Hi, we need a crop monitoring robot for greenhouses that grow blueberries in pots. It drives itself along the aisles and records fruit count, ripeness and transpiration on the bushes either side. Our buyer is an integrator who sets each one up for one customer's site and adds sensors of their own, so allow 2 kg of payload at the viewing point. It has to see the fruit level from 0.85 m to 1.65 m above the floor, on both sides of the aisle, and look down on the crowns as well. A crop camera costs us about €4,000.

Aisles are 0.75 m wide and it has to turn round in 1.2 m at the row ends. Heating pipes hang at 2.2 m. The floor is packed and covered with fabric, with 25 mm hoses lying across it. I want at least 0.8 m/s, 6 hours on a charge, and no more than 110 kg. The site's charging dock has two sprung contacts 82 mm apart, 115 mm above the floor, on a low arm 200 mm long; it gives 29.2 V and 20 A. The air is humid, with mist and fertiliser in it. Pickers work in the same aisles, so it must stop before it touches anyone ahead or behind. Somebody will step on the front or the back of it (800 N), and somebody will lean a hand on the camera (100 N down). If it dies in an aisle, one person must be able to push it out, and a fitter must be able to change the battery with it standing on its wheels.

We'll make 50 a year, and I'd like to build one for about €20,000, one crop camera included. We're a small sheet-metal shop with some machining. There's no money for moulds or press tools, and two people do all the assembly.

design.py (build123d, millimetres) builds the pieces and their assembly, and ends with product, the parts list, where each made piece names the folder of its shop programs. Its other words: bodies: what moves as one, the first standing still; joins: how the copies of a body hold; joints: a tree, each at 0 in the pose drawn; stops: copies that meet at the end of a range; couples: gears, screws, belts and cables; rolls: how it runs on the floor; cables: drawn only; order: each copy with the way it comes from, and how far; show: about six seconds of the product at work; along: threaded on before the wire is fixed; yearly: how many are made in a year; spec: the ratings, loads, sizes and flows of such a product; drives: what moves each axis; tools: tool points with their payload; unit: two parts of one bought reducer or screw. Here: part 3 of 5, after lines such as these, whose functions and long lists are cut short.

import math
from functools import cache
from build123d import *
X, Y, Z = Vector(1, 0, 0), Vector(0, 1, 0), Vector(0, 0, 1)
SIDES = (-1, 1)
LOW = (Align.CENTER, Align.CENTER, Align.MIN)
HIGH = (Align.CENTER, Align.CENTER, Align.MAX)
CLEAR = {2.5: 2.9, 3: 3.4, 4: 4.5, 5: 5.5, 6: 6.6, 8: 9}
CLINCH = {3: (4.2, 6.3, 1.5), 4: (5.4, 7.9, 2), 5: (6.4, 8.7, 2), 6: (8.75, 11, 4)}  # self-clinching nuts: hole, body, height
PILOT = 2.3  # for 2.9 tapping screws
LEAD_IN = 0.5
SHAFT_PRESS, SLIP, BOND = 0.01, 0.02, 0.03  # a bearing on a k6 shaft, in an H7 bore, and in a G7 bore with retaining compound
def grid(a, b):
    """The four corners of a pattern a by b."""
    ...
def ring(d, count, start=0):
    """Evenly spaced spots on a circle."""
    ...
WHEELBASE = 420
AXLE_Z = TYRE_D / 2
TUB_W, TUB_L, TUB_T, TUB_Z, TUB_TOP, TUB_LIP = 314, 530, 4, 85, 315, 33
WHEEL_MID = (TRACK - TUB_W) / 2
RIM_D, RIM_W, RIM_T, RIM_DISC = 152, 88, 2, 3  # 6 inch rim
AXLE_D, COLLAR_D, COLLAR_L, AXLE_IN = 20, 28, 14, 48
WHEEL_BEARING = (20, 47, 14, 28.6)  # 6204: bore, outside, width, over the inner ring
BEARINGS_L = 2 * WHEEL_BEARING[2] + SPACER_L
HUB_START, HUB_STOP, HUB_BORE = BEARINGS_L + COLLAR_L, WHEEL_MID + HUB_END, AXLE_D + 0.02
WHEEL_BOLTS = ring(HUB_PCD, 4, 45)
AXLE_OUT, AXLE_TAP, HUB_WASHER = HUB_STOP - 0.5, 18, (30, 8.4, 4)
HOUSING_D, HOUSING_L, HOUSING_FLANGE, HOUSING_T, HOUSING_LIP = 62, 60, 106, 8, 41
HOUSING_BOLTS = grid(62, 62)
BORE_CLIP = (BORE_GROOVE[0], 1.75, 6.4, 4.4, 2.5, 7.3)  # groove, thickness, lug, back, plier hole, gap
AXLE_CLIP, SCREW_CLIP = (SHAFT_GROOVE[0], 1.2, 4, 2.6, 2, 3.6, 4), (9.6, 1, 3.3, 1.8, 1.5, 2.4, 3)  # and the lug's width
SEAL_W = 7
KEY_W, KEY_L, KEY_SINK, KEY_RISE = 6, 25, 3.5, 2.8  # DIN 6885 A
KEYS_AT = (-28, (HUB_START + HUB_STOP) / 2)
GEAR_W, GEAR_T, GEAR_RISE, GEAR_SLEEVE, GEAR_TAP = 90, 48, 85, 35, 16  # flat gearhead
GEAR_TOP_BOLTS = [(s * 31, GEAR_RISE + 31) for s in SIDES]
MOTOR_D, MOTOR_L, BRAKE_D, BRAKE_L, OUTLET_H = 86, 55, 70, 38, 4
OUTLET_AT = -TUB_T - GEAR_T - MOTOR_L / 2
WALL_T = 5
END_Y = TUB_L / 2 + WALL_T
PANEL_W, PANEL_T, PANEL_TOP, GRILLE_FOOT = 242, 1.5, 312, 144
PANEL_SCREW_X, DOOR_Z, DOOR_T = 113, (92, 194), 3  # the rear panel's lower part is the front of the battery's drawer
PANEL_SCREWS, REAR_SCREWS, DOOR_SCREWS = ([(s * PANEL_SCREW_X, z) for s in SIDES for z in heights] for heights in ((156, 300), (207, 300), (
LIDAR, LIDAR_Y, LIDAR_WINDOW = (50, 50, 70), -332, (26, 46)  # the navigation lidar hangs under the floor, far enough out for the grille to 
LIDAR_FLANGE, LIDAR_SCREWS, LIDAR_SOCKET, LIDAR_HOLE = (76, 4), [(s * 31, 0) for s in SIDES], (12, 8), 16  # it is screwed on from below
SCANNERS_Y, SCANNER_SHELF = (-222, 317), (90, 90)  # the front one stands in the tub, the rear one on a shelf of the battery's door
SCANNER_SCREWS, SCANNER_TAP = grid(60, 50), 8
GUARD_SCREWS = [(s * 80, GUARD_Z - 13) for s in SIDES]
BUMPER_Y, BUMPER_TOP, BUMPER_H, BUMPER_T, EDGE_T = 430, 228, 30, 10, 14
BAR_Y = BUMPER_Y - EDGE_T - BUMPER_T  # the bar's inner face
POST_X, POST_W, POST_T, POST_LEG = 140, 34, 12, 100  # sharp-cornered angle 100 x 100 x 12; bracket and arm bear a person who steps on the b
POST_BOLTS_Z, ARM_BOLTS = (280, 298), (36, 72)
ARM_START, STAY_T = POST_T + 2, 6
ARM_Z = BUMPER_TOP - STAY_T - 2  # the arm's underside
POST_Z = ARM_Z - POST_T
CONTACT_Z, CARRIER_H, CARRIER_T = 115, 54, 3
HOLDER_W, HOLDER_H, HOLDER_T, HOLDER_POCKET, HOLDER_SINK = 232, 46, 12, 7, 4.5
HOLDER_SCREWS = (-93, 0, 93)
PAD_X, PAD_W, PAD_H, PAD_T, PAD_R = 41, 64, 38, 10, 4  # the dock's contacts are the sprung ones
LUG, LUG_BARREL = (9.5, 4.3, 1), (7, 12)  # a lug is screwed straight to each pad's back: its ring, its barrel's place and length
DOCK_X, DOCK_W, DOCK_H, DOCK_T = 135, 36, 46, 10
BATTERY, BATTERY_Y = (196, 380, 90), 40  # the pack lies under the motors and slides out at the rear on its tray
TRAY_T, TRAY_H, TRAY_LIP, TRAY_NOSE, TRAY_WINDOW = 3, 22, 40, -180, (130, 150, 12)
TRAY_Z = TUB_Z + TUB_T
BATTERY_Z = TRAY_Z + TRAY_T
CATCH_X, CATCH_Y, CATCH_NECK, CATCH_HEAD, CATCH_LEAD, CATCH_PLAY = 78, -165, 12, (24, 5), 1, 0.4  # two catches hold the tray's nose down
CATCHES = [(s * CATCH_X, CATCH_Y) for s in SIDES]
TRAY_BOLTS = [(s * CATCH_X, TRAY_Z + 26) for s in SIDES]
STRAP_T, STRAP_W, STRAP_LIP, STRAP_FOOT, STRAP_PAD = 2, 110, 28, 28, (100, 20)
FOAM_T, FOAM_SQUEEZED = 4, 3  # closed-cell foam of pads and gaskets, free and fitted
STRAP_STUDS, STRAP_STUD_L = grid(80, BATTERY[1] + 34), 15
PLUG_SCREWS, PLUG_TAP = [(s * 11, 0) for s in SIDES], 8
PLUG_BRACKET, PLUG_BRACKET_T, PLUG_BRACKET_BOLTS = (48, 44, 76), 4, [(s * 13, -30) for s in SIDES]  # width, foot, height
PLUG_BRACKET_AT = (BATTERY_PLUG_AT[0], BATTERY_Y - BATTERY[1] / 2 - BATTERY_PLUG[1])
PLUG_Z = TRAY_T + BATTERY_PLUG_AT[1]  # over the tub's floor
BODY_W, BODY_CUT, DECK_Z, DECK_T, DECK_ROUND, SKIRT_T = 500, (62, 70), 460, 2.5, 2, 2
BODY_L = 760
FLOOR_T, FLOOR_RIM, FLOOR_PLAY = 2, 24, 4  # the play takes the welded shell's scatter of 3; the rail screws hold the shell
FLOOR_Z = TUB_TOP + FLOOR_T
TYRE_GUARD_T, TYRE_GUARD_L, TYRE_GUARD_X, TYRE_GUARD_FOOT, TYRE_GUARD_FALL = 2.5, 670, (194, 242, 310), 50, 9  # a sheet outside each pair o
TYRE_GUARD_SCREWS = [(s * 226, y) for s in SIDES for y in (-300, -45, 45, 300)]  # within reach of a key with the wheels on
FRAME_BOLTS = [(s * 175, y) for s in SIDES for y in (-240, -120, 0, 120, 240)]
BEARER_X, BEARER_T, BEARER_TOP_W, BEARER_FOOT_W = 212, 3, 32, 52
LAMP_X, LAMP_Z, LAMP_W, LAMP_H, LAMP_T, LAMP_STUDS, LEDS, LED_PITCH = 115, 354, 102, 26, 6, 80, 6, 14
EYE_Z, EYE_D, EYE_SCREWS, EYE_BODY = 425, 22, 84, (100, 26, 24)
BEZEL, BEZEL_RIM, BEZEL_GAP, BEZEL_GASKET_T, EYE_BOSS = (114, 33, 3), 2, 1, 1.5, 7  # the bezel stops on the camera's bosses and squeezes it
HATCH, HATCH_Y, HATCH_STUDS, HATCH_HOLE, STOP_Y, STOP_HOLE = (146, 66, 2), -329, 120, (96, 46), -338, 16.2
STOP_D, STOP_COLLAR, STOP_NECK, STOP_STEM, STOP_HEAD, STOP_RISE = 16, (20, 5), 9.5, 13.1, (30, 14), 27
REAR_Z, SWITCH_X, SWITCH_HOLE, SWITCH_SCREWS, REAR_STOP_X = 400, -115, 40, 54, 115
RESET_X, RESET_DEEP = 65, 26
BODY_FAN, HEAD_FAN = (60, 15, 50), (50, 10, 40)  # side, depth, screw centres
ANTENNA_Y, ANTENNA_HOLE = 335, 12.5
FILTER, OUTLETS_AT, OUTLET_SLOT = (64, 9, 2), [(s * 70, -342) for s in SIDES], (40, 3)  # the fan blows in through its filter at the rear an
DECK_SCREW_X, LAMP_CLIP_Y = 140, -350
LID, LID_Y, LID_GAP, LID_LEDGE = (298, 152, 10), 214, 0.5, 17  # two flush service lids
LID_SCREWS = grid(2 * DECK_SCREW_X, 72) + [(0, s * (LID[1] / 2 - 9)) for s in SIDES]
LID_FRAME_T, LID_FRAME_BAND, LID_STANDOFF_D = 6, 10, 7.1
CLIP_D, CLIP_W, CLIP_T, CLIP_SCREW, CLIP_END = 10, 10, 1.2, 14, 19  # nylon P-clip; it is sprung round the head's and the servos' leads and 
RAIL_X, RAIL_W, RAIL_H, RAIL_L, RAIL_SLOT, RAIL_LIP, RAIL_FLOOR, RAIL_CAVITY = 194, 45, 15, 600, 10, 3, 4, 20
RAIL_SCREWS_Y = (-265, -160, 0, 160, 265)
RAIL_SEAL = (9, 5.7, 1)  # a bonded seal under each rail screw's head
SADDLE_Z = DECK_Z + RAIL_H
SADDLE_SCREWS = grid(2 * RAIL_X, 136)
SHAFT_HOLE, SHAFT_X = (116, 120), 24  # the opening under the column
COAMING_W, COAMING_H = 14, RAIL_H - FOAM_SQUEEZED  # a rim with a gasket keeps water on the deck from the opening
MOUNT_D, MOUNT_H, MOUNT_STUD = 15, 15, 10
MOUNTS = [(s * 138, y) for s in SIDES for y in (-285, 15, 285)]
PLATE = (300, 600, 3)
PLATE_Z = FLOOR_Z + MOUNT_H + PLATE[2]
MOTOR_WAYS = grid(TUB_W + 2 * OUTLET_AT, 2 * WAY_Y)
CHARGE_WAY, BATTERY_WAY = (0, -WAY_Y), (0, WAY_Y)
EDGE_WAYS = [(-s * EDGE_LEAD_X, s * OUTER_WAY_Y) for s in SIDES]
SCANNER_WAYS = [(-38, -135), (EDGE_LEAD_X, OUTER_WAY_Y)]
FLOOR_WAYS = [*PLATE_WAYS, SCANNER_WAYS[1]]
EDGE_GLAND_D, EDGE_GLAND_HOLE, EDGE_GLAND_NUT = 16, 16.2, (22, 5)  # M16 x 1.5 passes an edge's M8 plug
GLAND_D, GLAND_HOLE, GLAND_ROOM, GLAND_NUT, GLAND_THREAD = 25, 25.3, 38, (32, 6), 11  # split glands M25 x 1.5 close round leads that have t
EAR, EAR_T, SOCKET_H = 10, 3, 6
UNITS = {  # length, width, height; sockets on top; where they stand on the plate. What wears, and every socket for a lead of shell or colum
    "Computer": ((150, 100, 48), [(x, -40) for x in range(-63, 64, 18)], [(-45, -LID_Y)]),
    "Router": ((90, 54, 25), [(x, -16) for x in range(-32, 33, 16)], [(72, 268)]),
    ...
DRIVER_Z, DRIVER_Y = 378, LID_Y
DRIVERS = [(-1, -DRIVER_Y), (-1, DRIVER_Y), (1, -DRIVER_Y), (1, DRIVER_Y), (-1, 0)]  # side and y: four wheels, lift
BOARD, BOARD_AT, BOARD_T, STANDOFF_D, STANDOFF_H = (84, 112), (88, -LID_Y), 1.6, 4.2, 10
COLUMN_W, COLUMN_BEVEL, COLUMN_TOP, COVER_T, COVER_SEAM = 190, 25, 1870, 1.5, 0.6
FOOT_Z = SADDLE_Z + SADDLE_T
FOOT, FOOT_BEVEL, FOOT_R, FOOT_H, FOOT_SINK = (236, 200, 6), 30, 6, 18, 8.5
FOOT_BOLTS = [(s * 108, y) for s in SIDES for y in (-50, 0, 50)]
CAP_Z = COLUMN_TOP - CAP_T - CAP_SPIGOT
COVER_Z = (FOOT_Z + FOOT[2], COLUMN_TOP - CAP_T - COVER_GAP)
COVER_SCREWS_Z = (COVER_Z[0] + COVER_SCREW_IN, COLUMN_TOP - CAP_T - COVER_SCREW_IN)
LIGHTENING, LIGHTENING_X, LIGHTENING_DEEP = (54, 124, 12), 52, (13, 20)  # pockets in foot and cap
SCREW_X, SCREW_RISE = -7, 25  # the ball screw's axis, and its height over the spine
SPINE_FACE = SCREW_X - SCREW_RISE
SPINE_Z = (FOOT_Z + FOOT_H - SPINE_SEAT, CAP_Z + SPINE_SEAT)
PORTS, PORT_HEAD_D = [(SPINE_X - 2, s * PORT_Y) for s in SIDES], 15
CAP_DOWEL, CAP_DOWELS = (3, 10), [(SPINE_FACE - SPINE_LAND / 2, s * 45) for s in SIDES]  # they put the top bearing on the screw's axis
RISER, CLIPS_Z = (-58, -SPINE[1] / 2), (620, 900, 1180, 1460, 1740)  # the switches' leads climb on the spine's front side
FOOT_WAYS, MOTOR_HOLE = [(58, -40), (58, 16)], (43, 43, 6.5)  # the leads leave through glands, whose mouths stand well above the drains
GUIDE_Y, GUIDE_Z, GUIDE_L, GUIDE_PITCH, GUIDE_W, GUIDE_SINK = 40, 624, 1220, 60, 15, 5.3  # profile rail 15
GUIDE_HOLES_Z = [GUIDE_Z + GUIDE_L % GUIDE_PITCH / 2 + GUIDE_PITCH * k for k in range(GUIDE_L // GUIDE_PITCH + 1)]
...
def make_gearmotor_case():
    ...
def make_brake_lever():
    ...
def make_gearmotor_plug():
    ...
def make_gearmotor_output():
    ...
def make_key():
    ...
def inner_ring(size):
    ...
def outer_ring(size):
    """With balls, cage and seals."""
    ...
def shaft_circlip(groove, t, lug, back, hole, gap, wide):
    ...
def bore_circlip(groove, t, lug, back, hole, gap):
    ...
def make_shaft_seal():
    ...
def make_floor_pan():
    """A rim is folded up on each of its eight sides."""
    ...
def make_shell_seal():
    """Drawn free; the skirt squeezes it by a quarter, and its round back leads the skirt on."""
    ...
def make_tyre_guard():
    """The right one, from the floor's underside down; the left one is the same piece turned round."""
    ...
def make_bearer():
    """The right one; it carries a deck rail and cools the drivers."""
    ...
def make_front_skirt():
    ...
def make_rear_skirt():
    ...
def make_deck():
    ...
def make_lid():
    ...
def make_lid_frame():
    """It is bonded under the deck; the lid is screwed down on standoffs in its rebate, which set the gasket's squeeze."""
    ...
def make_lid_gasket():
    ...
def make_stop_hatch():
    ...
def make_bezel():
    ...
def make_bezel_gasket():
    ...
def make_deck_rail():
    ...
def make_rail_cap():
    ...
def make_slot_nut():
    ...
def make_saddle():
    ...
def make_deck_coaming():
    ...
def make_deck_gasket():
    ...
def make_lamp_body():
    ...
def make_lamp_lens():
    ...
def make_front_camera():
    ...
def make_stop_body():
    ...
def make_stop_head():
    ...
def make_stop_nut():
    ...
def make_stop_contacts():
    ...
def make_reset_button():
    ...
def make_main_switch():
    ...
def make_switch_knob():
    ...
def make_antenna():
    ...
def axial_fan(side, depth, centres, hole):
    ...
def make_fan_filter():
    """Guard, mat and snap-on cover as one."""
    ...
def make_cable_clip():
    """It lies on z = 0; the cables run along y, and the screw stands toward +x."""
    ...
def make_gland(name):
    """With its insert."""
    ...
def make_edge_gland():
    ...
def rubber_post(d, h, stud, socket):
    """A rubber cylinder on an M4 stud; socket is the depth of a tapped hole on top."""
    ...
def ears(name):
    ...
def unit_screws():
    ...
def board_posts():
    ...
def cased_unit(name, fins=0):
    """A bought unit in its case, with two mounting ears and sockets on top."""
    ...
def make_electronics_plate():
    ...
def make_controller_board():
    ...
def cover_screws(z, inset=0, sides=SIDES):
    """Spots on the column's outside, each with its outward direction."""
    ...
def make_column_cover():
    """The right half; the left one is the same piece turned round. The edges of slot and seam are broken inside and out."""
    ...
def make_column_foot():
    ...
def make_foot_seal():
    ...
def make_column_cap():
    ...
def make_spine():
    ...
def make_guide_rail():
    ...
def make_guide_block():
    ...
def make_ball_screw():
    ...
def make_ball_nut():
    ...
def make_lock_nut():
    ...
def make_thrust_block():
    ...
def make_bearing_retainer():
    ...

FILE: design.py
def make_coupling():
    d, length = COUPLING
    with BuildPart() as coupling:
        revolve(half_section([(LIFT_SHAFT[0], 0), (d, 0), (d, 10), (d - 2, 10), (d - 2, 16), (d, 16), (d, length), (DRIVE_END[0], length), (DRIVE_END[0], 12), (LIFT_SHAFT[0], 12)]), Axis.Z)
    return coupling.part


def wing_corners():
    """The outline of wings and tongue, as (y, z); the fifth is the tongue's root."""
    top, under, side = CARRIAGE_H, CARRIAGE_H - TONGUE_H, CARRIAGE_W / 2
    return [(side, 0), (side, top), (TONGUE_Y, top), (TONGUE_Y, under), (-side, under), (-side, 0)]


def wing_holes():
    return [(WING_X + WING_T, s * GUIDE_Y + y, CARRIAGE_H / 2 + z) for s in SIDES for y, z in SLIDER_HOLES]


def tee_taps():
    return [(x - SCREW_X, TONGUE_Y, BRACKET_Z - CARRIAGE_Z + z) for x, z in BRACKET_SCREWS]


def tongue_clip_tap():
    return [(WING_X + WING_T, TONGUE_CLIP[0], TONGUE_CLIP[1] + CLIP_SCREW)]


def make_carriage():
    """About the ball screw's axis; the tongue's end lies in the middle of the column's slot."""
    with BuildPart() as carriage:
        with BuildSketch(Plane.YZ.offset(WING_X)) as wings:
            Polygon(*wing_corners(), align=None)
            fillet(wings.vertices().sort_by_distance((*wing_corners()[4], 0))[0], TONGUE_R)
        extrude(amount=WING_T)
        Box(*BOSS, CARRIAGE_H, align=LOW)
        block(TEE_X, (TONGUE_Y, TONGUE_Y + TEE[1]), (CARRIAGE_H - TONGUE_H, CARRIAGE_H))
        seat((0, 0, 0), Z, NUT_D + SLIP, CARRIAGE_H)
        tapped(on_z(NUT_BOLTS), Z, 5, NUT_TAP)
        holes(wing_holes(), -X, CLEAR[4], WING_T)
        tapped([(BOSS[0] / 2, y, z) for y, z in ARM_SCREWS], -X, 4, ARM_TAP)
        holes(tee_taps(), Y, 4, TEE[1])
        holes(tongue_clip_tap(), -X, 4, WING_T)
    return carriage.part


def chain_arm_taps():
    return [(x - SCREW_X, CHAIN_Y[0] - CHAIN[1] / 2 - ARM_T, CHAIN_ENDS_Z[0] + z - CARRIAGE_Z) for x, z in CHAIN_SCREWS]


def make_chain_arm():
    x, y = BOSS[0] / 2, CHAIN_Y[0] - CHAIN[1] / 2 - ARM_T
    with BuildPart() as arm:
        extrude(folded(Plane.XY, [(x, BOSS[1] / 2 + 2), (x, y), (CHAIN_X + CHAIN[0] / 2 + 4 - SCREW_X, y)], ARM_T, ARM_T), ARM_H, dir=Z)
        holes([(x, v, z) for v, z in ARM_SCREWS], X, CLEAR[4], ARM_T)
        holes(chain_arm_taps(), Y, 3, ARM_T)
    return arm.part


def anchor_clip_screws():
    return [(ANCHOR_X[1], FOOT_WAYS[1][1] + CLIP_SCREW, z) for z in ANCHOR_CLIPS_Z]


def anchor_chain_screws():
    return [(x, ANCHOR_Y[1] + ANCHOR_T, CHAIN_ENDS_Z[1] + z) for x, z in CHAIN_SCREWS]


def make_chain_anchor():
    """Heights count from the floor."""
    t, (left, right), (front, y), (foot, top), (tab_w, tab_l) = ANCHOR_T, ANCHOR_X, ANCHOR_Y, ANCHOR_Z, ANCHOR_TAB
    with BuildPart() as anchor:
        block((left, right - 2 * t), (y, y + t), (foot + 2 * t, top - 2 * t))
        extrude(folded(Plane.XY.offset(foot + 8 * t), [(right, front), (right, y + t), (left, y + t)], t, t), top - foot - 16 * t, dir=Z)
        extrude(folded(Plane.YZ.offset(ANCHOR_BOLT[0]), [(y + tab_l, top), (y, top), (y, foot), (y + tab_l, foot)], t, t), tab_w / 2, both=True)
        holes([(*ANCHOR_BOLT, foot)], Z, CLINCH[5][0], top - foot)
        holes(anchor_chain_screws(), -Y, CLINCH[3][0], t)
        holes(anchor_clip_screws(), -X, CLINCH[4][0], t)
    return anchor.part


def make_chain_end():
    """An end bracket of the cable chain with its first two links; they hang down from z = 0, and its back lies on y = 0."""
    w, h = CHAIN
    with BuildPart() as end:
        block(both(w), (0, 2), (-4, CHAIN_TAB))
        holes([(x - CHAIN_X, 0, z) for x, z in CHAIN_SCREWS], Y, CLEAR[3], 2)
        for s in SIDES:
            extrude(rounded(Plane.YZ.offset(s * w / 2), h, 2 * CHAIN_PITCH, 3, (h / 2, -CHAIN_PITCH)), -3 * s)
        with Locations(*[(0, y, -CHAIN_PITCH * (k + 0.5)) for k in (0, 1) for y in (0.8, h - 0.8)]):  # cross bars
            Box(w - 2, 1.6, 9)
    return end.part


def make_proximity_switch():
    d, length = SWITCH
    with BuildPart() as switch:
        Cylinder(d / 2, length, align=HIGH)
        chamfer(switch.edges().filter_by(GeomType.CIRCLE), 1)
    return switch.part


# ================================================================ Pan and tilt joints, head

def joint_room():
    """Cuts the servo's pocket, the bearings' seat, the threads for plate and cap, and the stop pins' holes."""
    extrude(rounded(Plane.XY, *SERVO_POCKET, (0, SERVO_MID)), SERVO_POCKET_DEEP, mode=Mode.SUBTRACT)
    holes([(0, 0, SERVO_POCKET_DEEP)], Z, HORN_ROOM, JOINT_TOP)
    seat((0, 0, JOINT_TOP), -Z, JOINT_BEARING[1] + BOND, JOINT_TOP - JOINT_SEAT)
    tapped(on_z(SERVO_PLATE_SCREWS), Z, 3, SERVO_PLATE_TAP)
    tapped(on_z(JOINT_CAP_SCREWS, JOINT_TOP), -Z, 3, JOINT_CAP_TAP)
    reamed(on_z(STOP_PINS, JOINT_TOP), -Z, PIN_D, STOP_PIN[1])


def spindle_socket(face):
    """Cuts the recess for a spindle's flange, and its bolt holes, into a face whose z points inward."""
    holes([face.origin], face.z_dir, SOCKET_D, SPINDLE_SINK)
    holes([face.from_local_coords(p) for p in HORN_BOLTS], face.z_dir, CLEAR[2.5], SPINDLE_SINK + JOINT_FLOOR)


def make_head_bracket():
    """About the pan axis."""
    with BuildPart() as bracket:
        block(both(BRACKET_W), (-BRACKET_NOSE, BRACKET_BACK), (0, JOINT_TOP))
        fillet(bracket.edges().filter_by(Axis.Z).group_by(Axis.Y)[0], BRACKET_R)
        block(both(BRACKET_W), (BRACKET_BACK, BRACKET_BACK + LEDGE_L), (LEDGE_Z, JOINT_TOP))  # rests on the tongue
        joint_room()
        holes(on_y(BRACKET_SCREWS, BRACKET_BACK), -Y, CLEAR[4], BRACKET_GRIP)
        holes(on_y(BRACKET_SCREWS, BRACKET_BACK - BRACKET_GRIP), -Y, BRACKET_HEAD_D, BRACKET_NOSE)
        block(both(LINK_WAY[0]), (BRACKET_BACK - LINK_WAY[1], BRACKET_BACK + LEDGE_L), (0, JOINT_TOP), Mode.SUBTRACT)
    return bracket.part


def neck_dogs():
    return [(x, NECK_FOOT, NECK_PAN - y) for x, y in PAN_DOGS]


def make_neck():
    """About the tilt axis, with y up; it stands on the pan spindle."""
    with BuildPart() as neck:
        block(both(NECK_W), (NECK_FOOT, NECK_TOP), (0, JOINT_TOP))
        fillet(neck.edges().filter_by(Axis.Z).group_by(Axis.Y)[-1], BRACKET_R)
        joint_room()
        spindle_socket(Plane((0, NECK_FOOT, NECK_PAN), x_dir=X, z_dir=Y))
        holes([(0, NECK_FOOT + SPINDLE_SINK + JOINT_FLOOR, NECK_PAN)], Y, PLUG_D, NECK_TOP - NECK_FOOT)  # way for the pan bolts
        reamed(neck_dogs(), Y, PIN_D, DOG_PIN[1])
    return neck.part


def make_servo_plate():
    with BuildPart() as plate:
        extrude(rounded(Plane.XY, *SERVO_PLATE[:2], 5, (0, SERVO_MID)), -SERVO_PLATE[2])
        extrude(rounded(Plane.XY, 10, 22, 2, (0, SERVO_MID)), -SERVO_PLATE[2], mode=Mode.SUBTRACT)
        holes(on_z(SERVO_SCREWS), -Z, CLEAR[2.5], SERVO_PLATE[2])
        holes(on_z(SERVO_PLATE_SCREWS), -Z, CLEAR[3], SERVO_PLATE[2])
    return plate.part


def make_servo_case():
    with BuildPart() as case:
        extrude(rounded(Plane.XY, *SERVO[:2], 2, (0, SERVO_MID)), SERVO[2])
        holes(on_z(SERVO_SCREWS), Z, 2.5, 5)
        holes([(0, 0, SERVO[2])], -Z, 6.1, 6)
        rods(on_z(SERVO_SOCKETS), -Z, 7, SERVO_PLATE[2])
    return case.part


def make_servo_horn():
    with BuildPart() as horn:
        rods([(0, 0, SERVO[2] - 6)], Z, 6, 7)
        rods([(0, 0, SERVO[2] + 0.2)], Z, HORN_D, HORN_T - 0.2)
        holes(on_z(HORN_BOLTS, SERVO[2]), Z, 2.5, HORN_T)
    return horn.part


def make_spindle():
    d, top = JOINT_BEARING[0] + SHAFT_PRESS, JOINT_L + SPINDLE_SINK
    with BuildPart() as spindle:
        revolve(half_section([(SPINDLE_BORE, JOINT_SEAT), (d - 1, JOINT_SEAT), (d, JOINT_SEAT + 0.5), (d, JOINT_TOP), (SPINDLE_D, JOINT_TOP), (SPINDLE_D, top - 0.5), (SPINDLE_D - 1, top), (SPINDLE_BORE, top)]), Axis.Z)
        holes(on_z(HORN_BOLTS), Z, CLEAR[2.5], top)
    return spindle.part


def make_joint_spacer():
    return sleeve(*JOINT_SPACER)


def make_joint_cap():
    w, length, t = JOINT_CAP
    with BuildPart() as cap:
        extrude(rounded(Plane.XY, w, length, 3, (0, JOINT_CAP_MID)), t)
        Hole(JOINT_CAP_BORE / 2)
        holes(on_z(JOINT_CAP_SCREWS), Z, CLEAR[3], t)
        holes(on_z(STOP_PINS), Z, CLEAR[PIN_D], t)
    return cap.part


def make_head_flange():
    with BuildPart() as flange:
        Cylinder(FLANGE_D / 2, FLANGE_T, align=LOW)
        spindle_socket(Plane.XY)
        holes(on_z(FLANGE_SCREWS), Z, CLEAR[4], FLANGE_T)
        holes(on_z(TILT_DOGS), Z, PIN_D, FLANGE_T)
    return flange.part


def make_v_ring():
    """A V-22A as fitted: free it is 7.5 wide, so its lip is bent back by 1.5."""
    bore, outside, body = SPINDLE_D - 0.8, SPINDLE_D + 8, 4.7  # stretched on
    with BuildPart() as seal:
        revolve(half_section([(bore, JOINT_GAP - body), (bore + 3, JOINT_GAP - body), (outside, 0), (outside + 1.5, 0), (outside + 1.5, 0.6), (bore + 4, 2.4), (outside, 2.8), (outside, JOINT_GAP), (bore, JOINT_GAP)]), Axis.Z)
    return seal.part


def make_hole_plug():
    with BuildPart() as plug:
        revolve(half_section([(0, 1.5), (PLUG_D + 2, 1.5), (PLUG_D + 4, 0), (PLUG_D - 0.2, 0), (PLUG_D - 0.2, -3), (PLUG_D + 0.5, -3), (PLUG_D + 0.5, -5), (PLUG_D - 1, -8), (PLUG_D - 2.4, -8), (PLUG_D - 2.4, 0), (0, 0)]), Axis.Z)
    return plug.part

def head_outline(y, inset=0):
    with BuildSketch(Plane.XZ.offset(-y)) as sketch:
        Rectangle(HEAD_W - 2 * inset, HEAD_H - 2 * inset)
        left, right = sketch.vertices().group_by(Axis.X)
        fillet(left, HEAD_CORNERS[0] - inset)
        fillet(sketch.vertices().group_by(Axis.X)[-1], HEAD_CORNERS[1] - inset)
    return sketch.sketch


def camera_screws():
    return [(CAMERA_X + x, LENS_AT[1] + z) for x, z in CAMERA_SCREWS]


def climate_screws():
    return [(x, CLIMATE_Z + z) for x, z in CLIMATE_HOLES]


def make_head_shell():
    front, inner = -HEAD_D, HEAD_WALL - HEAD_D
    with BuildPart() as shell:
        extrude(head_outline(-BACK_T), HEAD_D - BACK_T)
        fillet(shell.edges().group_by(Axis.Y)[0], HEAD_EDGE)
        extrude(head_outline(-BACK_T, HEAD_WALL), HEAD_D - BACK_T - HEAD_WALL, mode=Mode.SUBTRACT)
        rods(on_y(HEAD_SCREWS, -BACK_T), -Y, 9, 14)
        for x, z in HEAD_SCREWS:  # webs from the screw bosses to the walls
            block((x, math.copysign(HEAD_W / 2 - 2, x)), (-BACK_T, -BACK_T - 14), (z - math.copysign(3, z), z))
            block((x - math.copysign(3, x), x), (-BACK_T, -BACK_T - 14), (z, math.copysign(HEAD_H / 2 - 2, z)))
        holes(on_y(HEAD_SCREWS, -BACK_T), -Y, PILOT, 10)
        rods([(0, inner, 0)], Y, DUCT_BORE + 2 * DUCT_T, DUCT_SEAT)  # the duct's seat, notched for the climate board
        holes([(0, inner, 0)], Y, DUCT_BORE, DUCT_SEAT)
        block(both(CLIMATE[0] + 2 * PRINT_PLAY), (inner + CLIMATE_BOSS, inner + DUCT_SEAT), (0, CLIMATE_Z), Mode.SUBTRACT)
        rods(on_y(FAN_POSTS, inner), Y, *MAT_SEAT)
        for spots, height in ((FAN_POSTS, PLENUM), (climate_screws(), CLIMATE_BOSS)):
            rods(on_y(spots, inner), Y, FAN_POST_D, height)
            holes(on_y(spots, inner + height), -Y, PILOT, 8)
        holes(on_y([(0, 0)] + [p for vents in VENT_RINGS for p in ring(*vents)], front), Y, VENT_D, HEAD_WALL)
        holes([(-HEAD_W / 2, *LENS_AT)], X, HOOD_SPIGOT + 2 * GLUE, HEAD_WALL)
        rods([(1 - HEAD_W / 2, *spot) for spot in PAYLOAD_AT], X, PAYLOAD_BOSS, INSERT[2] + 1)  # blind, so that no mist gets in
        holes([(-HEAD_W / 2, *spot) for spot in PAYLOAD_AT], X, INSERT[0], INSERT[2] + 1)
        block((-HEAD_W / 2, HEAD_WALL - HEAD_W / 2), (0, -BUSH_TAB[0] - PRINT_PLAY), [CABLE_AT[1] + z for z in both(BUSH_TAB[1] + 2 * PRINT_PLAY)], Mode.SUBTRACT)
    return shell.part


def make_fan_duct():
    """A shallow cup; the fan lies under its floor, and its four sleeves pinch the filter mat on the posts."""
    with BuildPart() as duct:
        Cylinder(DUCT_BORE / 2 + DUCT_T, DUCT_T + PLENUM - DUCT_SEAT, align=LOW)
        holes([(0, 0, DUCT_T)], Z, DUCT_BORE, PLENUM)
        Hole(HEAD_FAN[0] / 2 - 1.5)
        rods(on_z(FAN_POSTS, DUCT_T), Z, MAT_SEAT[0], PLENUM - MAT_SEAT[1] - MAT[1] + MAT_PINCH)
        holes(on_z(FAN_POSTS, DUCT_T), Z, FAN_POST_D + 2 * PRINT_PLAY, PLENUM)
        holes(on_z(FAN_POSTS), Z, CLEAR[3], DUCT_T)
    return duct.part


def make_filter_mat():
    with BuildPart() as mat:
        Cylinder(MAT[0] / 2, MAT[1], align=LOW)
        holes(on_z(FAN_POSTS), Z, MAT_HOLE, MAT[1])
    return mat.part


def make_head_back():
    x, z = HEAD_W / 2 - HEAD_WALL - PRINT_PLAY, HEAD_H / 2 - HEAD_WALL - PRINT_PLAY
    camera, left, (tab_l, tab_w) = LENS_AT[0] + CAMERA[1] / 2, -HEAD_W / 2, BUSH_TAB
    with BuildPart() as back:
        extrude(head_outline(0), BACK_T)
        for s in SIDES:  # lips that locate the shell
            block((s * x, s * (x - 2)), (-BACK_T, -BACK_T - 3), both(HEAD_H - 40))
            block(both(HEAD_W - 40), (-BACK_T, -BACK_T - 3), (s * z, s * (z - 2)))
        rods([(0, 0, 0)], Y, FLANGE_D, BACK_PAD)
        holes([(0, BACK_PAD, 0)], -Y, HORN_D, 3)  # room for the horn bolts' heads
        holes(on_y(FLANGE_SCREWS, BACK_PAD), -Y, INSERT[0], BACK_PAD + BACK_T)
        rods(on_y(camera_screws(), -BACK_T), -Y, 7, -camera - BACK_T)
        holes(on_y(camera_screws(), camera), Y, PILOT, 8.5)
        holes(on_y(HEAD_SCREWS), -Y, CLEAR[3], BACK_T)
        with BuildSketch(Plane.XZ):
            with Locations(*[(0, s * v) for s in SIDES for v in HEAD_OUTLETS_Z]):
                SlotOverall(*HEAD_OUTLET)
        extrude(amount=BACK_T, mode=Mode.SUBTRACT)
        block((left, left + HEAD_WALL), (-BACK_T, -tab_l), [CABLE_AT[1] + v for v in both(tab_w)])
        for s in SIDES:  # ribs stiffen the tab and reach behind the shell's wall
            edge = CABLE_AT[1] + s * tab_w / 2
            block((left, left + 3 * HEAD_WALL), (-BACK_T, -tab_l), (edge - s * 2.5, edge))
            block((-x, 2 - x), (-BACK_T, -tab_l), (edge, edge + s * 3))
        holes([(left, *CABLE_AT)], X, STRAIN_RELIEF_BUSH_HEAD + 1, BUSH_SINK)
        with BuildSketch(Plane.YZ.offset(left)):
            with Locations(CABLE_AT):
                Circle(STRAIN_RELIEF_BUSH_HOLE / 2)
                Rectangle(STRAIN_RELIEF_BUSH_HOLE, STRAIN_RELIEF_BUSH_FLATS, mode=Mode.INTERSECT)
                Rectangle(tab_l, BUSH_SLIT, align=(Align.MAX, Align.CENTER))
        extrude(amount=HEAD_WALL, mode=Mode.SUBTRACT)
    return back.part


def make_crop_camera():
    """Its middle lies on the origin; it looks toward -x."""
    length, side = CAMERA
    with BuildPart() as camera:
        extrude(rounded(Plane.YZ, side, side, 3), length / 2, both=True)
        extrude(rounded(Plane.XZ.offset(-side / 2), 52, 61, 3), 2.5)
        holes(on_y(CAMERA_SCREWS, side / 2), -Y, CLEAR[3], 2.5)
        rods([(-length / 2, 0, 0)], -X, *BARREL)
        chamfer(camera.edges().group_by(Axis.X)[0], 1)  # it leads the gasket on
        holes([(-length / 2 - BARREL[1], 0, 0)], X, LENS_D, 1.5)
        rods([(x, CABLE_AT[0] - LENS_AT[0], side / 2) for x in (-9, 9)], Z, 10, SOCKET_H)
    return camera.part


def make_lens_hood():
    with BuildPart() as hood:
        revolve(half_section([(HOOD_BORE, -HEAD_WALL), (HOOD_SPIGOT, -HEAD_WALL), (HOOD_SPIGOT, 0), (HOOD_D, 0), (HOOD_D, HOOD_L - 1), (HOOD_D - 2, HOOD_L), (GLASS_SEAT, HOOD_L), (GLASS_SEAT, GLASS_Z), (HOOD_BORE, GLASS_Z)]), Axis.Z)
    return hood.part


def make_lens_gasket():
    return sleeve(LENS_GASKET[0], HOOD_BORE, LENS_GASKET[1])


def make_lens_window():
    with BuildPart() as glass:
        Cylinder(GLASS[0] / 2, GLASS[1], align=LOW)
    return glass.part


# ================================================================ Standard fasteners

CAP_HEADS = {2.5: (4.5, 2), 3: (5.5, 2.5), 4: (7, 3), 5: (8.5, 4), 6: (10, 5), 8: (13, 6)}  # head, key
BUTTON_HEADS = {3: (5.7, 1.65, 2), 4: (7.6, 2.2, 2.5), 5: (9.5, 2.75, 3), 6: (10.5, 3.3, 4)}  # head, height, key
SCREWS = {  # machine screws in metal are set with medium thread-locker; the terminal screws are dry
    "Housing screw": ("ISO4762", 8, 25), "Gearhead screw": ("ISO4762", 8, 16), "Wheel bolt": ("ISO4762", 8, 16), "Hub screw": ("ISO4762", 8, 20),
    "Panel screw": ("ISO7380", 4, 8), "Guard screw": ("ISO7380", 4, 8), "Tyre guard screw": ("ISO7380", 4, 8), "Post bolt": ("ISO4762", 6, 25), "Arm bolt": ("ISO7380", 6, 16),
    "Pad screw": ("ISO4762", 4, 10), "Terminal screw": ("ISO4762", 4, 6), "Holder screw": ("ISO4762", 4, 16), "Dock screw": ("ISO7380", 4, 20), "Catch screw": ("ISO4762", 6, 16), "Tray bolt": ("ISO7380", 6, 12),
    "Frame bolt": ("ISO4762", 6, 16), "Driver screw": ("ISO4762", 4, 10), "Unit screw": ("ISO4762", 4, 10), "Mount screw": ("ISO4762", 4, 8), "Board screw": ("ISO4762", 3, 6),
    "Plug screw": ("ISO7380", 4, 10), "Plug bolt": ("ISO7380", 5, 12), "Bezel screw": ("ISO7380", 3, 8), "Switch screw": ("ISO7380", 4, 8), "Fan screw": ("ISO7380", 4, 25),
    "Lid screw": ("ISO7380", 4, 8), "Deck screw": ("ISO7380", 4, 12), "Clip screw": ("ISO7380", 4, 8), "Scanner screw": ("ISO7380", 5, 10), "Lidar screw": ("ISO7380", 4, 10),
    "Rail screw": ("ISO4762", 5, 16), "Saddle screw": ("ISO4762", 6, 12), "Foot bolt": ("ISO7380", 6, 16), "Spine bolt": ("ISO4762", 8, 30), "Cover screw": ("ISO7380", 4, 8),
    "Guide screw": ("ISO4762", 4, 16), "Carriage screw": ("ISO4762", 4, 16), "Nut bolt": ("ISO4762", 5, 20), "Block bolt": ("ISO4762", 5, 55), "Retainer screw": ("ISO7380", 3, 8),
    "Motor screw": ("ISO4762", 4, 20), "Arm screw": ("ISO7380", 4, 8), "Anchor screw": ("ISO4762", 5, 25), "Chain screw": ("ISO7380", 3, 6),
    "Bracket screw": ("ISO4762", 4, 70), "Servo screw": ("ISO4762", 2.5, 6), "Horn bolt": ("ISO4762", 2.5, 40), "Joint cap screw": ("ISO7380", 3, 8), "Flange screw": ("ISO7380", 4, 12),
    "Plate screw": ("ISO7380", 3, 8), "Head screw": ("TAPPING", 2.9, 13), "Camera screw": ("TAPPING", 2.9, 9.5), "Climate screw": ("TAPPING", 2.9, 9.5), "Vent screw": ("TAPPING", 2.9, 19),
}


@cache
def standard_screw(kind, m, length):
    tip = [(0, -length), (0.78 * m, -length), (m, 0.11 * m - length), (m, 0)]
    if kind == "ISO4762":
        (d, key), h = CAP_HEADS[m], m
        head = [(d, 0), (d, 0.9 * h), (0.9 * d, h), (0, h)]
    elif kind == "ISO7380":
        d, h, key = BUTTON_HEADS[m]
        head = [(d, 0), (d, 0.15 * h), (0.85 * d, 0.55 * h), (0.5 * d, h), (0, h)]
    else:
        h, key = 2.4, 2
        tip, head = [(0, -length), (0.6, -length), (m, 2.3 - length), (m, 0)], [(5.5, 0), (5.5, 1.4), (3.6, h), (0, h)]
    with BuildPart() as part:
        revolve(half_section(tip + head), Axis.Z)
        with BuildSketch(Plane.XY.offset(h)):
            RegularPolygon(key / 2, 6, major_radius=False)
        extrude(amount=-0.55 * h, mode=Mode.SUBTRACT)
    return part.part


@cache
def hex_nut(m, flats, h):
    with BuildPart() as nut:
        with BuildSketch():
            RegularPolygon(flats / 2, 6, major_radius=False)
            Circle(m / 2, mode=Mode.SUBTRACT)
        extrude(amount=h)
    return nut.part


@cache
def nylon_insert_nut(m):
    flats, h, collar, height = {3: (5.5, 2.4, 5, 4), 4: (7, 3.2, 6.4, 5), 5: (8, 4.7, 7.5, 6.2)}[m]
    with BuildPart() as nut:
        add(hex_nut(m, flats, h))
        add(sleeve(collar, m, height))
    return nut.part


@cache
def clinch_nut(m):
    hole, d, h = CLINCH[m]
    with BuildPart() as nut:
        revolve(half_section([(m, -0.9), (hole, -0.9), (hole, 0), (d, 0), (d, h), (m, h)]), Axis.Z)
    return nut.part


def clinch_stud(m, length):
    with BuildPart() as stud:
        Cylinder(m / 2, length, align=LOW)
    return stud.part


def make_head_insert():
    outside, m, length = INSERT
    with BuildPart() as insert:
        Cylinder(outside / 2, length, align=HIGH)
        Hole(m / 2)
    return insert.part


def dowel(d, length):
    with BuildPart() as pin:
        Cylinder(d / 2, length, align=LOW)
        chamfer(pin.edges().filter_by(GeomType.CIRCLE), d / 10)
    return pin.part


def copies(piece, places):
    return [place * piece for place in places]


def spots(frames, points, way=Z):
    """Places at the points of each frame, pointing along way."""
    return [frame * at(point, way) for frame in frames for point in points]


def screws(name, frames, points, way=Z):
    """Screws whose heads bear at the points and face along way."""
    return copies(standard_screw(*SCREWS[name]), spots(frames, points, way))


# ================================================================ Places

HERE = [Location()]
HALVES = [Rot(0, 0, 180), Location()]  # left and right of a piece that is drawn as the right one
WHEELS = [wheel_place(side, end) for side in SIDES for end in SIDES]
LEVERS = [wheel_place(side, end) * lever_seat(side * end) for side in SIDES for end in SIDES]
WHEEL_NAMES = ["front left wheel", "rear left wheel", "front right wheel", "rear right wheel"]
ENDS = [Pos(0, -END_Y), Rot(0, 0, 180) * Pos(0, -END_Y)]  # front, rear
POSTS = [end * Pos(s * POST_X, 0) for end in ENDS for s in SIDES]
BUMPERS = [end * Pos(0, END_Y - BAR_Y, BUMPER_TOP - BUMPER_H) for end in ENDS]
CONTACTS = at((0, -END_Y, CONTACT_Z), -Y, X)
LAMPS = [at((s * LAMP_X, -BODY_L / 2, LAMP_Z), -Y, X) for s in SIDES]
EYE = at((0, -BODY_L / 2, EYE_Z), -Y, X)
STOPS = [Pos(0, STOP_Y, DECK_Z + HATCH[2]), at((REAR_STOP_X, BODY_L / 2, REAR_Z), Y, -X)]
MAIN_SWITCH, VENT, RESET = (at((x, BODY_L / 2, REAR_Z), Y, -X) for x in (SWITCH_X, 0, RESET_X))
DRIVER_PLACES = [at((side * (BEARER_X - BEARER_T), y, DRIVER_Z), -side * X, -side * Y) for side, y in DRIVERS]
RAILS = [Pos(s * RAIL_X, 0, DECK_Z) for s in SIDES]
LIDS = [Pos(0, s * LID_Y, DECK_Z - DECK_T) for s in SIDES]
PADS = [CONTACTS * Pos(s * PAD_X, 0, CARRIER_T + HOLDER_T - HOLDER_POCKET) for s in SIDES]
LUGS_AT = [pad * at((0, 0, 0), -Z, s * X) for s, pad in zip(SIDES, PADS)]
LAMP_CLIPS = [at((s * (DECK_SCREW_X - CLIP_SCREW), LAMP_CLIP_Y, DECK_Z - DECK_T), -Z, s * X) for s in SIDES]
COLUMN_CLIPS = [at((*RISER, z), -Y, X) for z in CLIPS_Z] + [at((ANCHOR_X[1] - ANCHOR_T, FOOT_WAYS[1][1], z), -X, Y) for z in ANCHOR_CLIPS_Z]
CARRIAGE_CLIP = at((SCREW_X + WING_X - 2 * CLIP_T, TONGUE_CLIP[0], CARRIAGE_Z + TONGUE_CLIP[1]), X, Z)
PACK = Pos(0, BATTERY_Y, BATTERY_Z)
PLUG_FOOT = Pos(*PLUG_BRACKET_AT, TRAY_Z)
PACK_PLUG = PLUG_FOOT * at((0, 0, PLUG_Z), Y, -X)
SCANNERS = [Pos(0, y, TRAY_Z) * half for y, half in zip(SCANNERS_Y, reversed(HALVES))]
LIDAR_AT = Pos(0, LIDAR_Y, TUB_TOP)
MOTOR_PLUGS = [Pos(side * (TUB_W / 2 + OUTLET_AT), end * WHEELBASE / 2, AXLE_Z + GEAR_RISE + MOTOR_D / 2 + OUTLET_H) * half for side in SIDES for end, half in zip(SIDES, HALVES)]
BOARD_Z = PLATE_Z - PLATE[2] + STANDOFF_H
GUIDES = [Pos(SPINE_FACE, s * GUIDE_Y) for s in SIDES]
THRUST, LIFT_SCREW, CARRIAGE, MOTOR = (Pos(SCREW_X, 0, z) for z in (THRUST_Z, SCREW_Z, CARRIAGE_Z, LIFT_MOTOR_Z))
PAN, TILT = Pos(0, PAN_Y, BRACKET_Z), at((0, TILT_BASE_Y, HEAD_Z), -Y, X)
JOINTS = [PAN, TILT]
HEAD = Pos(0, HEAD_Y, HEAD_Z)
HOOD = HEAD * at((-HEAD_W / 2, *LENS_AT), -X)
DUCT_Y = HEAD_WALL - HEAD_D + PLENUM + DUCT_T
FAN_Y = DUCT_Y + HEAD_FAN[1]  # the head fan's rear face
CLIMATE_BOARD = HEAD * at((0, HEAD_WALL - HEAD_D + CLIMATE_BOSS, CLIMATE_Z), Y, -X)


def on_plate(name):
    return [Pos(x, y, PLATE_Z) for x, y in UNITS[name][2]]


def along(frames, *heights):
    return [frame * Pos(0, 0, z) for frame in frames for z in heights]


if __name__ == "__main__":
    wheel_bearings = along(WHEELS, 0, BEARINGS_L - WHEEL_BEARING[2])
    thrust_bearings = along([LIFT_SCREW], -2 * THRUST_BEARING[2], -THRUST_BEARING[2])
    joint_bearings = along(JOINTS, JOINT_SEAT, JOINT_TOP - JOINT_BEARING[2])
    nut_m3 = nylon_insert_nut(3)
    clip_legs = [(CLIP_SCREW, 0, 2 * CLIP_T)]
    assembly = Compound(children=[
        Pos(0, 0, TUB_Z) * make_tub(),  # Tub-1
        ENDS[0] * make_end_wall(),  # End wall-1
        ENDS[1] * make_rear_wall(),  # Rear wall-1
        *copies(clinch_nut(6), spots(HERE, on_z(FRAME_BOLTS, TUB_TOP - TUB_T), -Z) + spots(HERE, on_z(CATCHES, TUB_Z), -Z)),  # Tub nut
        *copies(clinch_nut(6), spots(POSTS, [(0, WALL_T, z) for z in POST_BOLTS_Z], Y)),  # Wall nut
        *copies(make_gearmotor_case(), WHEELS),  # Gearmotor
        *copies(make_gearmotor_output(), WHEELS),  # Gearmotor output
        *copies(make_brake_lever(), LEVERS),  # Brake lever
        *copies(make_gearmotor_plug(), MOTOR_PLUGS),  # Gearmotor plug
        *copies(make_bearing_housing(), WHEELS),  # Bearing housing
        *copies(outer_ring(WHEEL_BEARING), wheel_bearings),  # Wheel bearing outer
        *copies(inner_ring(WHEEL_BEARING), wheel_bearings),  # Wheel bearing inner
        *copies(make_bearing_spacer(), along(WHEELS, WHEEL_BEARING[2])),  # Bearing spacer
        *copies(bore_circlip(*BORE_CLIP), along(WHEELS, BEARINGS_L)),  # Bore circlip
        *copies(make_shaft_seal(), along(WHEELS, HOUSING_L - LEAD_IN - SEAL_W)),  # Shaft seal
        *copies(make_axle(), WHEELS),  # Axle
        *copies(shaft_circlip(*AXLE_CLIP), along(WHEELS, -AXLE_CLIP[1])),  # Axle circlip
        *copies(make_key(), [wheel * at((0, AXLE_D / 2 - KEY_SINK, z), Y, Z) for wheel in WHEELS for z in KEYS_AT]),  # Key
        *screws("Housing screw", WHEELS, on_z(HOUSING_BOLTS, HOUSING_T)),  # Housing screw
        *screws("Gearhead screw", WHEELS, on_z(GEAR_TOP_BOLTS)),  # Gearhead screw
        *copies(make_hub(), WHEELS),  # Hub
        *copies(sleeve(*HUB_WASHER), along(WHEELS, HUB_STOP)),  # Hub washer
        *screws("Hub screw", WHEELS, [(0, 0, HUB_STOP + HUB_WASHER[2])]),  # Hub screw
        *copies(make_rim(), along(WHEELS, WHEEL_MID)),  # Rim
        *copies(make_tyre(), along(WHEELS, WHEEL_MID)),  # Tyre
        *screws("Wheel bolt", WHEELS, on_z(WHEEL_BOLTS, WHEEL_MID + RIM_DISC)),  # Wheel bolt
        ENDS[0] * make_front_grille(),  # Front grille-1
        ENDS[1] * make_rear_panel(),  # Rear panel-1
        ENDS[1] * make_battery_door(),  # Battery door-1
        *screws("Panel screw", ENDS[:1], on_y(PANEL_SCREWS, -PANEL_T), -Y),  # Panel screw
        *screws("Panel screw", ENDS[1:], on_y(REAR_SCREWS, -PANEL_T) + on_y(DOOR_SCREWS, -DOOR_T), -Y),  # Panel screw
        *copies(clinch_nut(4), spots(ENDS[1:], on_y(GUARD_SCREWS), Y)),  # Guard nut
        ENDS[1] * Pos(0, -PANEL_T) * make_rear_guard(),  # Rear guard-1
        *screws("Guard screw", ENDS[1:], on_y(GUARD_SCREWS, -2 * PANEL_T), -Y),  # Guard screw
        *copies(make_bumper_bracket(), [post * HALVES[0] for post in along(POSTS, POST_Z)]),  # Bumper bracket
        *screws("Post bolt", POSTS, [(0, -POST_T, z) for z in POST_BOLTS_Z], -Y),  # Post bolt
        *copies(make_bumper_arm(), along(POSTS, ARM_Z)),  # Bumper arm
        *copies(make_bumper_bar(), BUMPERS),  # Bumper bar
        *copies(make_safety_edge(), BUMPERS),  # Safety edge
        *screws("Arm bolt", POSTS, [(0, -y, ARM_Z + STAY_T) for y in ARM_BOLTS]),  # Arm bolt
        *copies(make_scanner(), SCANNERS),  # Scanner
        *screws("Scanner screw", SCANNERS[:1], on_z(SCANNER_SCREWS, -TUB_T), -Z),  # Scanner screw
        *screws("Scanner screw", SCANNERS[1:], on_z(SCANNER_SCREWS, -DOOR_T), -Z),  # Scanner screw
        CONTACTS * make_contact_carrier(),  # Contact carrier-1
        CONTACTS * at((0, 0, 0), -Z) * clinch_nut(4),  # Carrier nut-1
        CONTACTS * Pos(0, 0, CARRIER_T) * make_contact_holder(),  # Contact holder-1
        *copies(make_contact_pad(), PADS),  # Contact pad
        *screws("Pad screw", [CONTACTS], [(x, 0, CARRIER_T) for x in pad_screws()], -Z),  # Pad screw
        *copies(make_cable_lug(), LUGS_AT),  # Cable lug
        *screws("Terminal screw", PADS, [(0, 0, -LUG[2])], -Z),  # Terminal screw
        *screws("Holder screw", [CONTACTS], [(x, 0, CARRIER_T + HOLDER_T - HOLDER_SINK) for x in HOLDER_SCREWS]),  # Holder screw
        *copies(make_dock_pad(), [CONTACTS * Pos(s * DOCK_X, 0, CARRIER_T) for s in SIDES]),  # Dock pad
        *screws("Dock screw", [CONTACTS], [(s * DOCK_X, 0, CARRIER_T + DOCK_T) for s in SIDES]),  # Dock screw
        *copies(make_tray_catch(), spots(HERE, on_z(CATCHES, TRAY_Z))),  # Tray catch
        *screws("Catch screw", HERE, on_z(CATCHES, BATTERY_Z + CATCH_PLAY + CATCH_HEAD[1])),  # Catch screw
        Pos(0, 0, TRAY_Z) * make_battery_tray(),  # Battery tray-1
        *copies(clinch_nut(6), spots(HERE, on_y(TRAY_BOLTS, END_Y - TRAY_T), -Y)),  # Tray nut
        *screws("Tray bolt", HERE, on_y(TRAY_BOLTS, END_Y + DOOR_T), Y),  # Tray bolt
        PACK * make_battery(),  # Battery-1
        PLUG_FOOT * make_plug_bracket(),  # Plug bracket-1
        *copies(clinch_nut(5), spots([PLUG_FOOT], on_z(PLUG_BRACKET_BOLTS, PLUG_BRACKET_T))),  # Plug nut
        *screws("Plug bolt", [PLUG_FOOT], on_z(PLUG_BRACKET_BOLTS, -TUB_T), -Z),  # Plug bolt
        PACK_PLUG * make_battery_plug(),  # Battery plug-1
        *screws("Plug screw", [PACK_PLUG], on_z(PLUG_SCREWS, -PLUG_BRACKET_T), -Z),  # Plug screw
        *copies(make_battery_strap(), [PACK * half for half in HALVES]),  # Battery strap
        *copies(make_strap_pad(), [PACK * half * Pos(0, (BATTERY[1] - STRAP_LIP) / 2 - STRAP_T, BATTERY[2] + FOAM_SQUEEZED - FOAM_T) for half in HALVES]),  # Strap pad
        *copies(clinch_stud(5, STRAP_STUD_L), spots([PACK], on_z(STRAP_STUDS, -TRAY_T))),  # Strap stud
        *copies(nylon_insert_nut(5), spots([PACK], on_z(STRAP_STUDS, STRAP_T))),  # Strap nut

        Pos(0, 0, TUB_TOP) * make_floor_pan(),  # Floor pan-1
        Pos(0, 0, FLOOR_Z + FLOOR_T) * make_shell_seal(),  # Shell seal-1
        *copies(clinch_nut(4), spots(HERE, on_z(MOUNTS, TUB_TOP), -Z)),  # Mount nut
        *copies(clinch_nut(4), spots([LIDAR_AT], on_z(LIDAR_SCREWS, FLOOR_T))),  # Lidar nut
        LIDAR_AT * make_lidar(),  # Lidar-1
        *screws("Lidar screw", [LIDAR_AT], on_z(LIDAR_SCREWS, -LIDAR_FLANGE[1]), -Z),  # Lidar screw
        *copies(clinch_nut(4), spots(HERE, on_z(TYRE_GUARD_SCREWS, FLOOR_Z))),  # Tyre guard nut
        *copies(make_tyre_guard(), along(HALVES, TUB_TOP)),  # Tyre guard
        *screws("Tyre guard screw", HERE, on_z(TYRE_GUARD_SCREWS, TUB_TOP - TYRE_GUARD_T), -Z),  # Tyre guard screw
        *copies(make_gland("Gland"), spots(HERE, on_z(MOTOR_WAYS, FLOOR_Z))),  # Gland
        Pos(*BATTERY_WAY, FLOOR_Z) * make_gland("Battery gland"),  # Battery gland-1
        Pos(*CHARGE_WAY, FLOOR_Z) * make_gland("Charge gland"),  # Charge gland-1
        *copies(make_gland("Scanner gland"), spots(HERE, on_z(SCANNER_WAYS, FLOOR_Z))),  # Scanner gland
        *copies(make_edge_gland(), spots(HERE, on_z(EDGE_WAYS, FLOOR_Z))),  # Edge gland
        *copies(hex_nut(EDGE_GLAND_D, *EDGE_GLAND_NUT), spots(HERE, on_z(EDGE_WAYS, TUB_TOP), -Z)),  # Edge gland nut
        Pos(*FOOT_WAYS[0], FOOT_Z + FOOT_H) * make_gland("Switch gland"),  # Switch gland-1
        Pos(*FOOT_WAYS[1], FOOT_Z + FOOT_H) * make_gland("Head gland"),  # Head gland-1
        *copies(hex_nut(GLAND_D, *GLAND_NUT), spots(HERE, on_z(FLOOR_WAYS, TUB_TOP) + on_z(FOOT_WAYS, FOOT_Z + LIGHTENING_DEEP[0]), -Z)),  # Gland nut
        *copies(make_bearer(), along(HALVES, FLOOR_Z)),  # Bearer
        *copies(clinch_nut(5), spots(RAILS, [(0, y, -DECK_T - BEARER_T) for y in RAIL_SCREWS_Y], -Z)),  # Bearer nut
        *screws("Frame bolt", HERE, on_z(FRAME_BOLTS, FLOOR_Z + BEARER_T)),  # Frame bolt
        *copies(cased_unit("Driver", 7), DRIVER_PLACES),  # Driver
        *copies(clinch_nut(4), spots(DRIVER_PLACES, on_z(ears("Driver"), -BEARER_T), -Z)),  # Driver nut
        *screws("Driver screw", DRIVER_PLACES, on_z(ears("Driver"), EAR_T)),  # Driver screw
        *copies(rubber_post(MOUNT_D, MOUNT_H, MOUNT_STUD, 6), spots(HERE, on_z(MOUNTS, FLOOR_Z))),  # Rubber mount
        Pos(0, 0, PLATE_Z - PLATE[2]) * make_electronics_plate(),  # Electronics plate-1
        *screws("Mount screw", HERE, on_z(MOUNTS, PLATE_Z)),  # Mount screw
        *copies(cased_unit("Computer", 12), on_plate("Computer")),  # Computer
        *copies(cased_unit("Router"), on_plate("Router")),  # Router
        *copies(cased_unit("Inertial unit"), on_plate("Inertial unit")),  # Inertial unit
        *copies(cased_unit("Converter", 8), on_plate("Converter")),  # Converter
        *copies(cased_unit("Charge diode"), on_plate("Charge diode")),  # Charge diode
        *copies(cased_unit("Bus bar"), on_plate("Bus bar")),  # Bus bar
        *copies(cased_unit("Fuse block"), on_plate("Fuse block")),  # Fuse block
        *copies(cased_unit("Fuse holder"), on_plate("Fuse holder")),  # Fuse holder
        *copies(cased_unit("Column socket"), on_plate("Column socket")),  # Column socket
        *copies(cased_unit("Contactor"), on_plate("Contactor")),  # Contactor
        *copies(cased_unit("Safety relay"), on_plate("Safety relay")),  # Safety relay
        *copies(clinch_nut(4), spots(HERE, on_z(unit_screws(), PLATE_Z - PLATE[2]), -Z)),  # Unit nut
        *screws("Unit screw", HERE, on_z(unit_screws(), PLATE_Z + EAR_T)),  # Unit screw

        *copies(sleeve(STANDOFF_D, 3, STANDOFF_H), spots(HERE, on_z(board_posts(), PLATE_Z - PLATE[2]))),  # Standoff
        Pos(*BOARD_AT, BOARD_Z) * make_controller_board(),  # Controller board-1
        *screws("Board screw", HERE, on_z(board_posts(), BOARD_Z + BOARD_T)),  # Board screw

        Pos(0, 0, DECK_Z - DECK_T) * make_deck(),  # Deck-1
        make_front_skirt(),  # Front skirt-1
        make_rear_skirt(),  # Rear skirt-1
        *copies(make_lid_frame(), along(LIDS, -LID_FRAME_T)),  # Lid frame
        *copies(sleeve(LID_STANDOFF_D, 4, LID_FRAME_T), spots(LIDS, on_z(LID_SCREWS, -LID_FRAME_T))),  # Lid standoff
        *copies(make_lid_gasket(), along(LIDS, -FOAM_SQUEEZED)),  # Lid gasket
        *copies(make_lid(), LIDS),  # Lid
        *screws("Lid screw", LIDS, on_z(LID_SCREWS, DECK_T)),  # Lid screw
        *copies(make_cable_clip(), LAMP_CLIPS + COLUMN_CLIPS + [CARRIAGE_CLIP]),  # Cable clip
        *screws("Deck screw", LAMP_CLIPS, [(CLIP_SCREW, 0, -DECK_T)], -Z),  # Deck screw
        *copies(nylon_insert_nut(4), spots(LAMP_CLIPS, clip_legs)),  # Deck nut
        *screws("Clip screw", COLUMN_CLIPS, clip_legs),  # Clip screw
        *screws("Clip screw", [CARRIAGE_CLIP], [(CLIP_SCREW, 0, 0)], -Z),  # Clip screw
        *copies(make_lamp_body(), LAMPS),  # Lamp
        *copies(make_lamp_lens(), along(LAMPS, LAMP_T - 1)),  # Lamp lens
        *copies(nut_m3, spots(LAMPS, [(x, 0, -SKIRT_T) for x in both(LAMP_STUDS)], -Z)),  # Lamp nut
        EYE * make_front_camera(),  # Front camera-1
        EYE * make_bezel_gasket(),  # Bezel gasket-1
        EYE * Pos(0, 0, BEZEL_GAP) * make_bezel(),  # Bezel-1
        *screws("Bezel screw", [EYE], [(x, 0, BEZEL_GAP + BEZEL[2]) for x in both(EYE_SCREWS)]),  # Bezel screw
        Pos(0, HATCH_Y, DECK_Z) * make_stop_hatch(),  # Stop hatch-1
        *copies(clinch_stud(3, 10), spots(HERE, [(x, HATCH_Y, DECK_Z + HATCH[2]) for x in both(HATCH_STUDS)], -Z)),  # Hatch stud
        *copies(nut_m3, spots(HERE, [(x, HATCH_Y, DECK_Z - DECK_T) for x in both(HATCH_STUDS)], -Z)),  # Hatch nut
        *copies(make_stop_body(), STOPS),  # Stop button
        *copies(make_stop_head(), STOPS),  # Stop button head
        *copies(make_stop_nut(), STOPS),  # Stop button nut
        *copies(make_stop_contacts(), STOPS),  # Stop button contacts
        RESET * make_reset_button(),  # Reset button-1
        RESET * Pos(0, 0, -SKIRT_T - 3) * hex_nut(STOP_D, 19, 3),  # Reset nut-1
        MAIN_SWITCH * make_main_switch(),  # Main switch-1
        MAIN_SWITCH * Pos(0, 0, 2) * make_switch_knob(),  # Main switch knob-1
        *screws("Switch screw", [MAIN_SWITCH], [(x, 0, 0) for x in both(SWITCH_SCREWS)]),  # Switch screw
        VENT * Pos(0, 0, -SKIRT_T - BODY_FAN[1]) * axial_fan(*BODY_FAN, 4.3),  # Body fan-1
        VENT * make_fan_filter(),  # Fan filter-1
        *screws("Fan screw", [VENT], on_z(grid(BODY_FAN[2], BODY_FAN[2]), FILTER[2])),  # Fan screw
        *copies(nylon_insert_nut(4), spots([VENT], on_z(grid(BODY_FAN[2], BODY_FAN[2]), -SKIRT_T - BODY_FAN[1]), -Z)),  # Fan nut
        Pos(0, ANTENNA_Y, DECK_Z) * make_antenna(),  # Antenna-1
        Pos(0, ANTENNA_Y, DECK_Z - DECK_T - 6) * hex_nut(12, 18, 6),  # Antenna nut-1
        *copies(make_deck_rail(), RAILS),  # Deck rail
        *copies(sleeve(*RAIL_SEAL), spots(RAILS, [(0, y, RAIL_FLOOR) for y in RAIL_SCREWS_Y])),  # Rail seal
        *screws("Rail screw", RAILS, [(0, y, RAIL_FLOOR + RAIL_SEAL[2]) for y in RAIL_SCREWS_Y]),  # Rail screw
        *copies(make_rail_cap(), [rail * turn * Pos(0, -RAIL_L / 2) for turn in reversed(HALVES) for rail in RAILS]),  # Rail cap
        *copies(make_slot_nut(), spots(HERE, on_z(SADDLE_SCREWS, SADDLE_Z - RAIL_LIP))),  # Slot nut
        Pos(SHAFT_X, 0, DECK_Z) * make_deck_coaming(),  # Deck coaming-1
        Pos(SHAFT_X, 0, DECK_Z + COAMING_H) * make_deck_gasket(),  # Deck gasket-1
        Pos(0, 0, SADDLE_Z) * make_saddle(),  # Saddle-1
        *copies(clinch_nut(6), spots(HERE, on_z(FOOT_BOLTS, SADDLE_Z), -Z)),  # Saddle nut
        *screws("Saddle screw", HERE, on_z(SADDLE_SCREWS, FOOT_Z)),  # Saddle screw

        Pos(0, 0, FOOT_Z) * make_column_foot(),  # Column foot-1
        Pos(0, 0, FOOT_Z + FOOT_H) * make_foot_seal(),  # Foot seal-1
        *screws("Foot bolt", HERE, on_z(FOOT_BOLTS, FOOT_Z + FOOT[2])),  # Foot bolt
        Pos(0, 0, SPINE_Z[0]) * make_spine(),  # Spine-1
        *copies(dowel(*CAP_DOWEL), spots(HERE, on_z(CAP_DOWELS, SPINE_Z[1] - CAP_DOWEL[1] / 2))),  # Cap dowel
        Pos(0, 0, CAP_Z) * make_column_cap(),  # Column cap-1
        *screws("Spine bolt", HERE, on_z(PORTS, FOOT_Z + FOOT_SINK), -Z),  # Spine bolt
        *screws("Spine bolt", HERE, on_z(PORTS, COLUMN_TOP - FOOT_SINK)),  # Spine bolt
        *copies(make_column_cover(), along(HALVES, COVER_Z[0])),  # Column cover
        *copies(standard_screw(*SCREWS["Cover screw"]), [at(*spot) for z in COVER_SCREWS_Z for spot in cover_screws(z)]),  # Cover screw
        *copies(make_guide_rail(), along(GUIDES, GUIDE_Z)),  # Guide rail
        *screws("Guide screw", GUIDES, [(GUIDE_W - GUIDE_SINK, 0, z) for z in GUIDE_HOLES_Z], X),  # Guide screw
        *copies(make_guide_block(), along(GUIDES, CARRIAGE_Z + CARRIAGE_H / 2)),  # Guide block
        CARRIAGE * make_carriage(),  # Carriage-1
        *screws("Carriage screw", GUIDES, [(SLIDER[2] + WING_T, y, CARRIAGE_Z + CARRIAGE_H / 2 + z) for y, z in SLIDER_HOLES], X),  # Carriage screw
        LIFT_SCREW * make_ball_screw(),  # Ball screw-1
        CARRIAGE * make_ball_nut(),  # Ball nut-1
        *screws("Nut bolt", [CARRIAGE], on_z(NUT_BOLTS, -NUT_FLANGE[2]), -Z),  # Nut bolt
        THRUST * make_thrust_block(),  # Thrust block-1
        *copies(outer_ring(THRUST_BEARING), thrust_bearings),  # Thrust bearing outer
        *copies(inner_ring(THRUST_BEARING), thrust_bearings),  # Thrust bearing inner
        LIFT_SCREW * make_bearing_retainer(),  # Bearing retainer-1
        *screws("Retainer screw", [LIFT_SCREW], on_z(RETAINER_SCREWS, RETAINER[1])),  # Retainer screw
        thrust_bearings[0] * make_lock_nut(),  # Lock nut-1
        LIFT_SCREW * Pos(0, 0, SCREW_L) * outer_ring(TOP_BEARING),  # Top bearing outer-1
        LIFT_SCREW * Pos(0, 0, SCREW_L) * inner_ring(TOP_BEARING),  # Top bearing inner-1
        LIFT_SCREW * Pos(0, 0, SCREW_L + TOP_BEARING[2]) * shaft_circlip(*SCREW_CLIP),  # Screw circlip-1
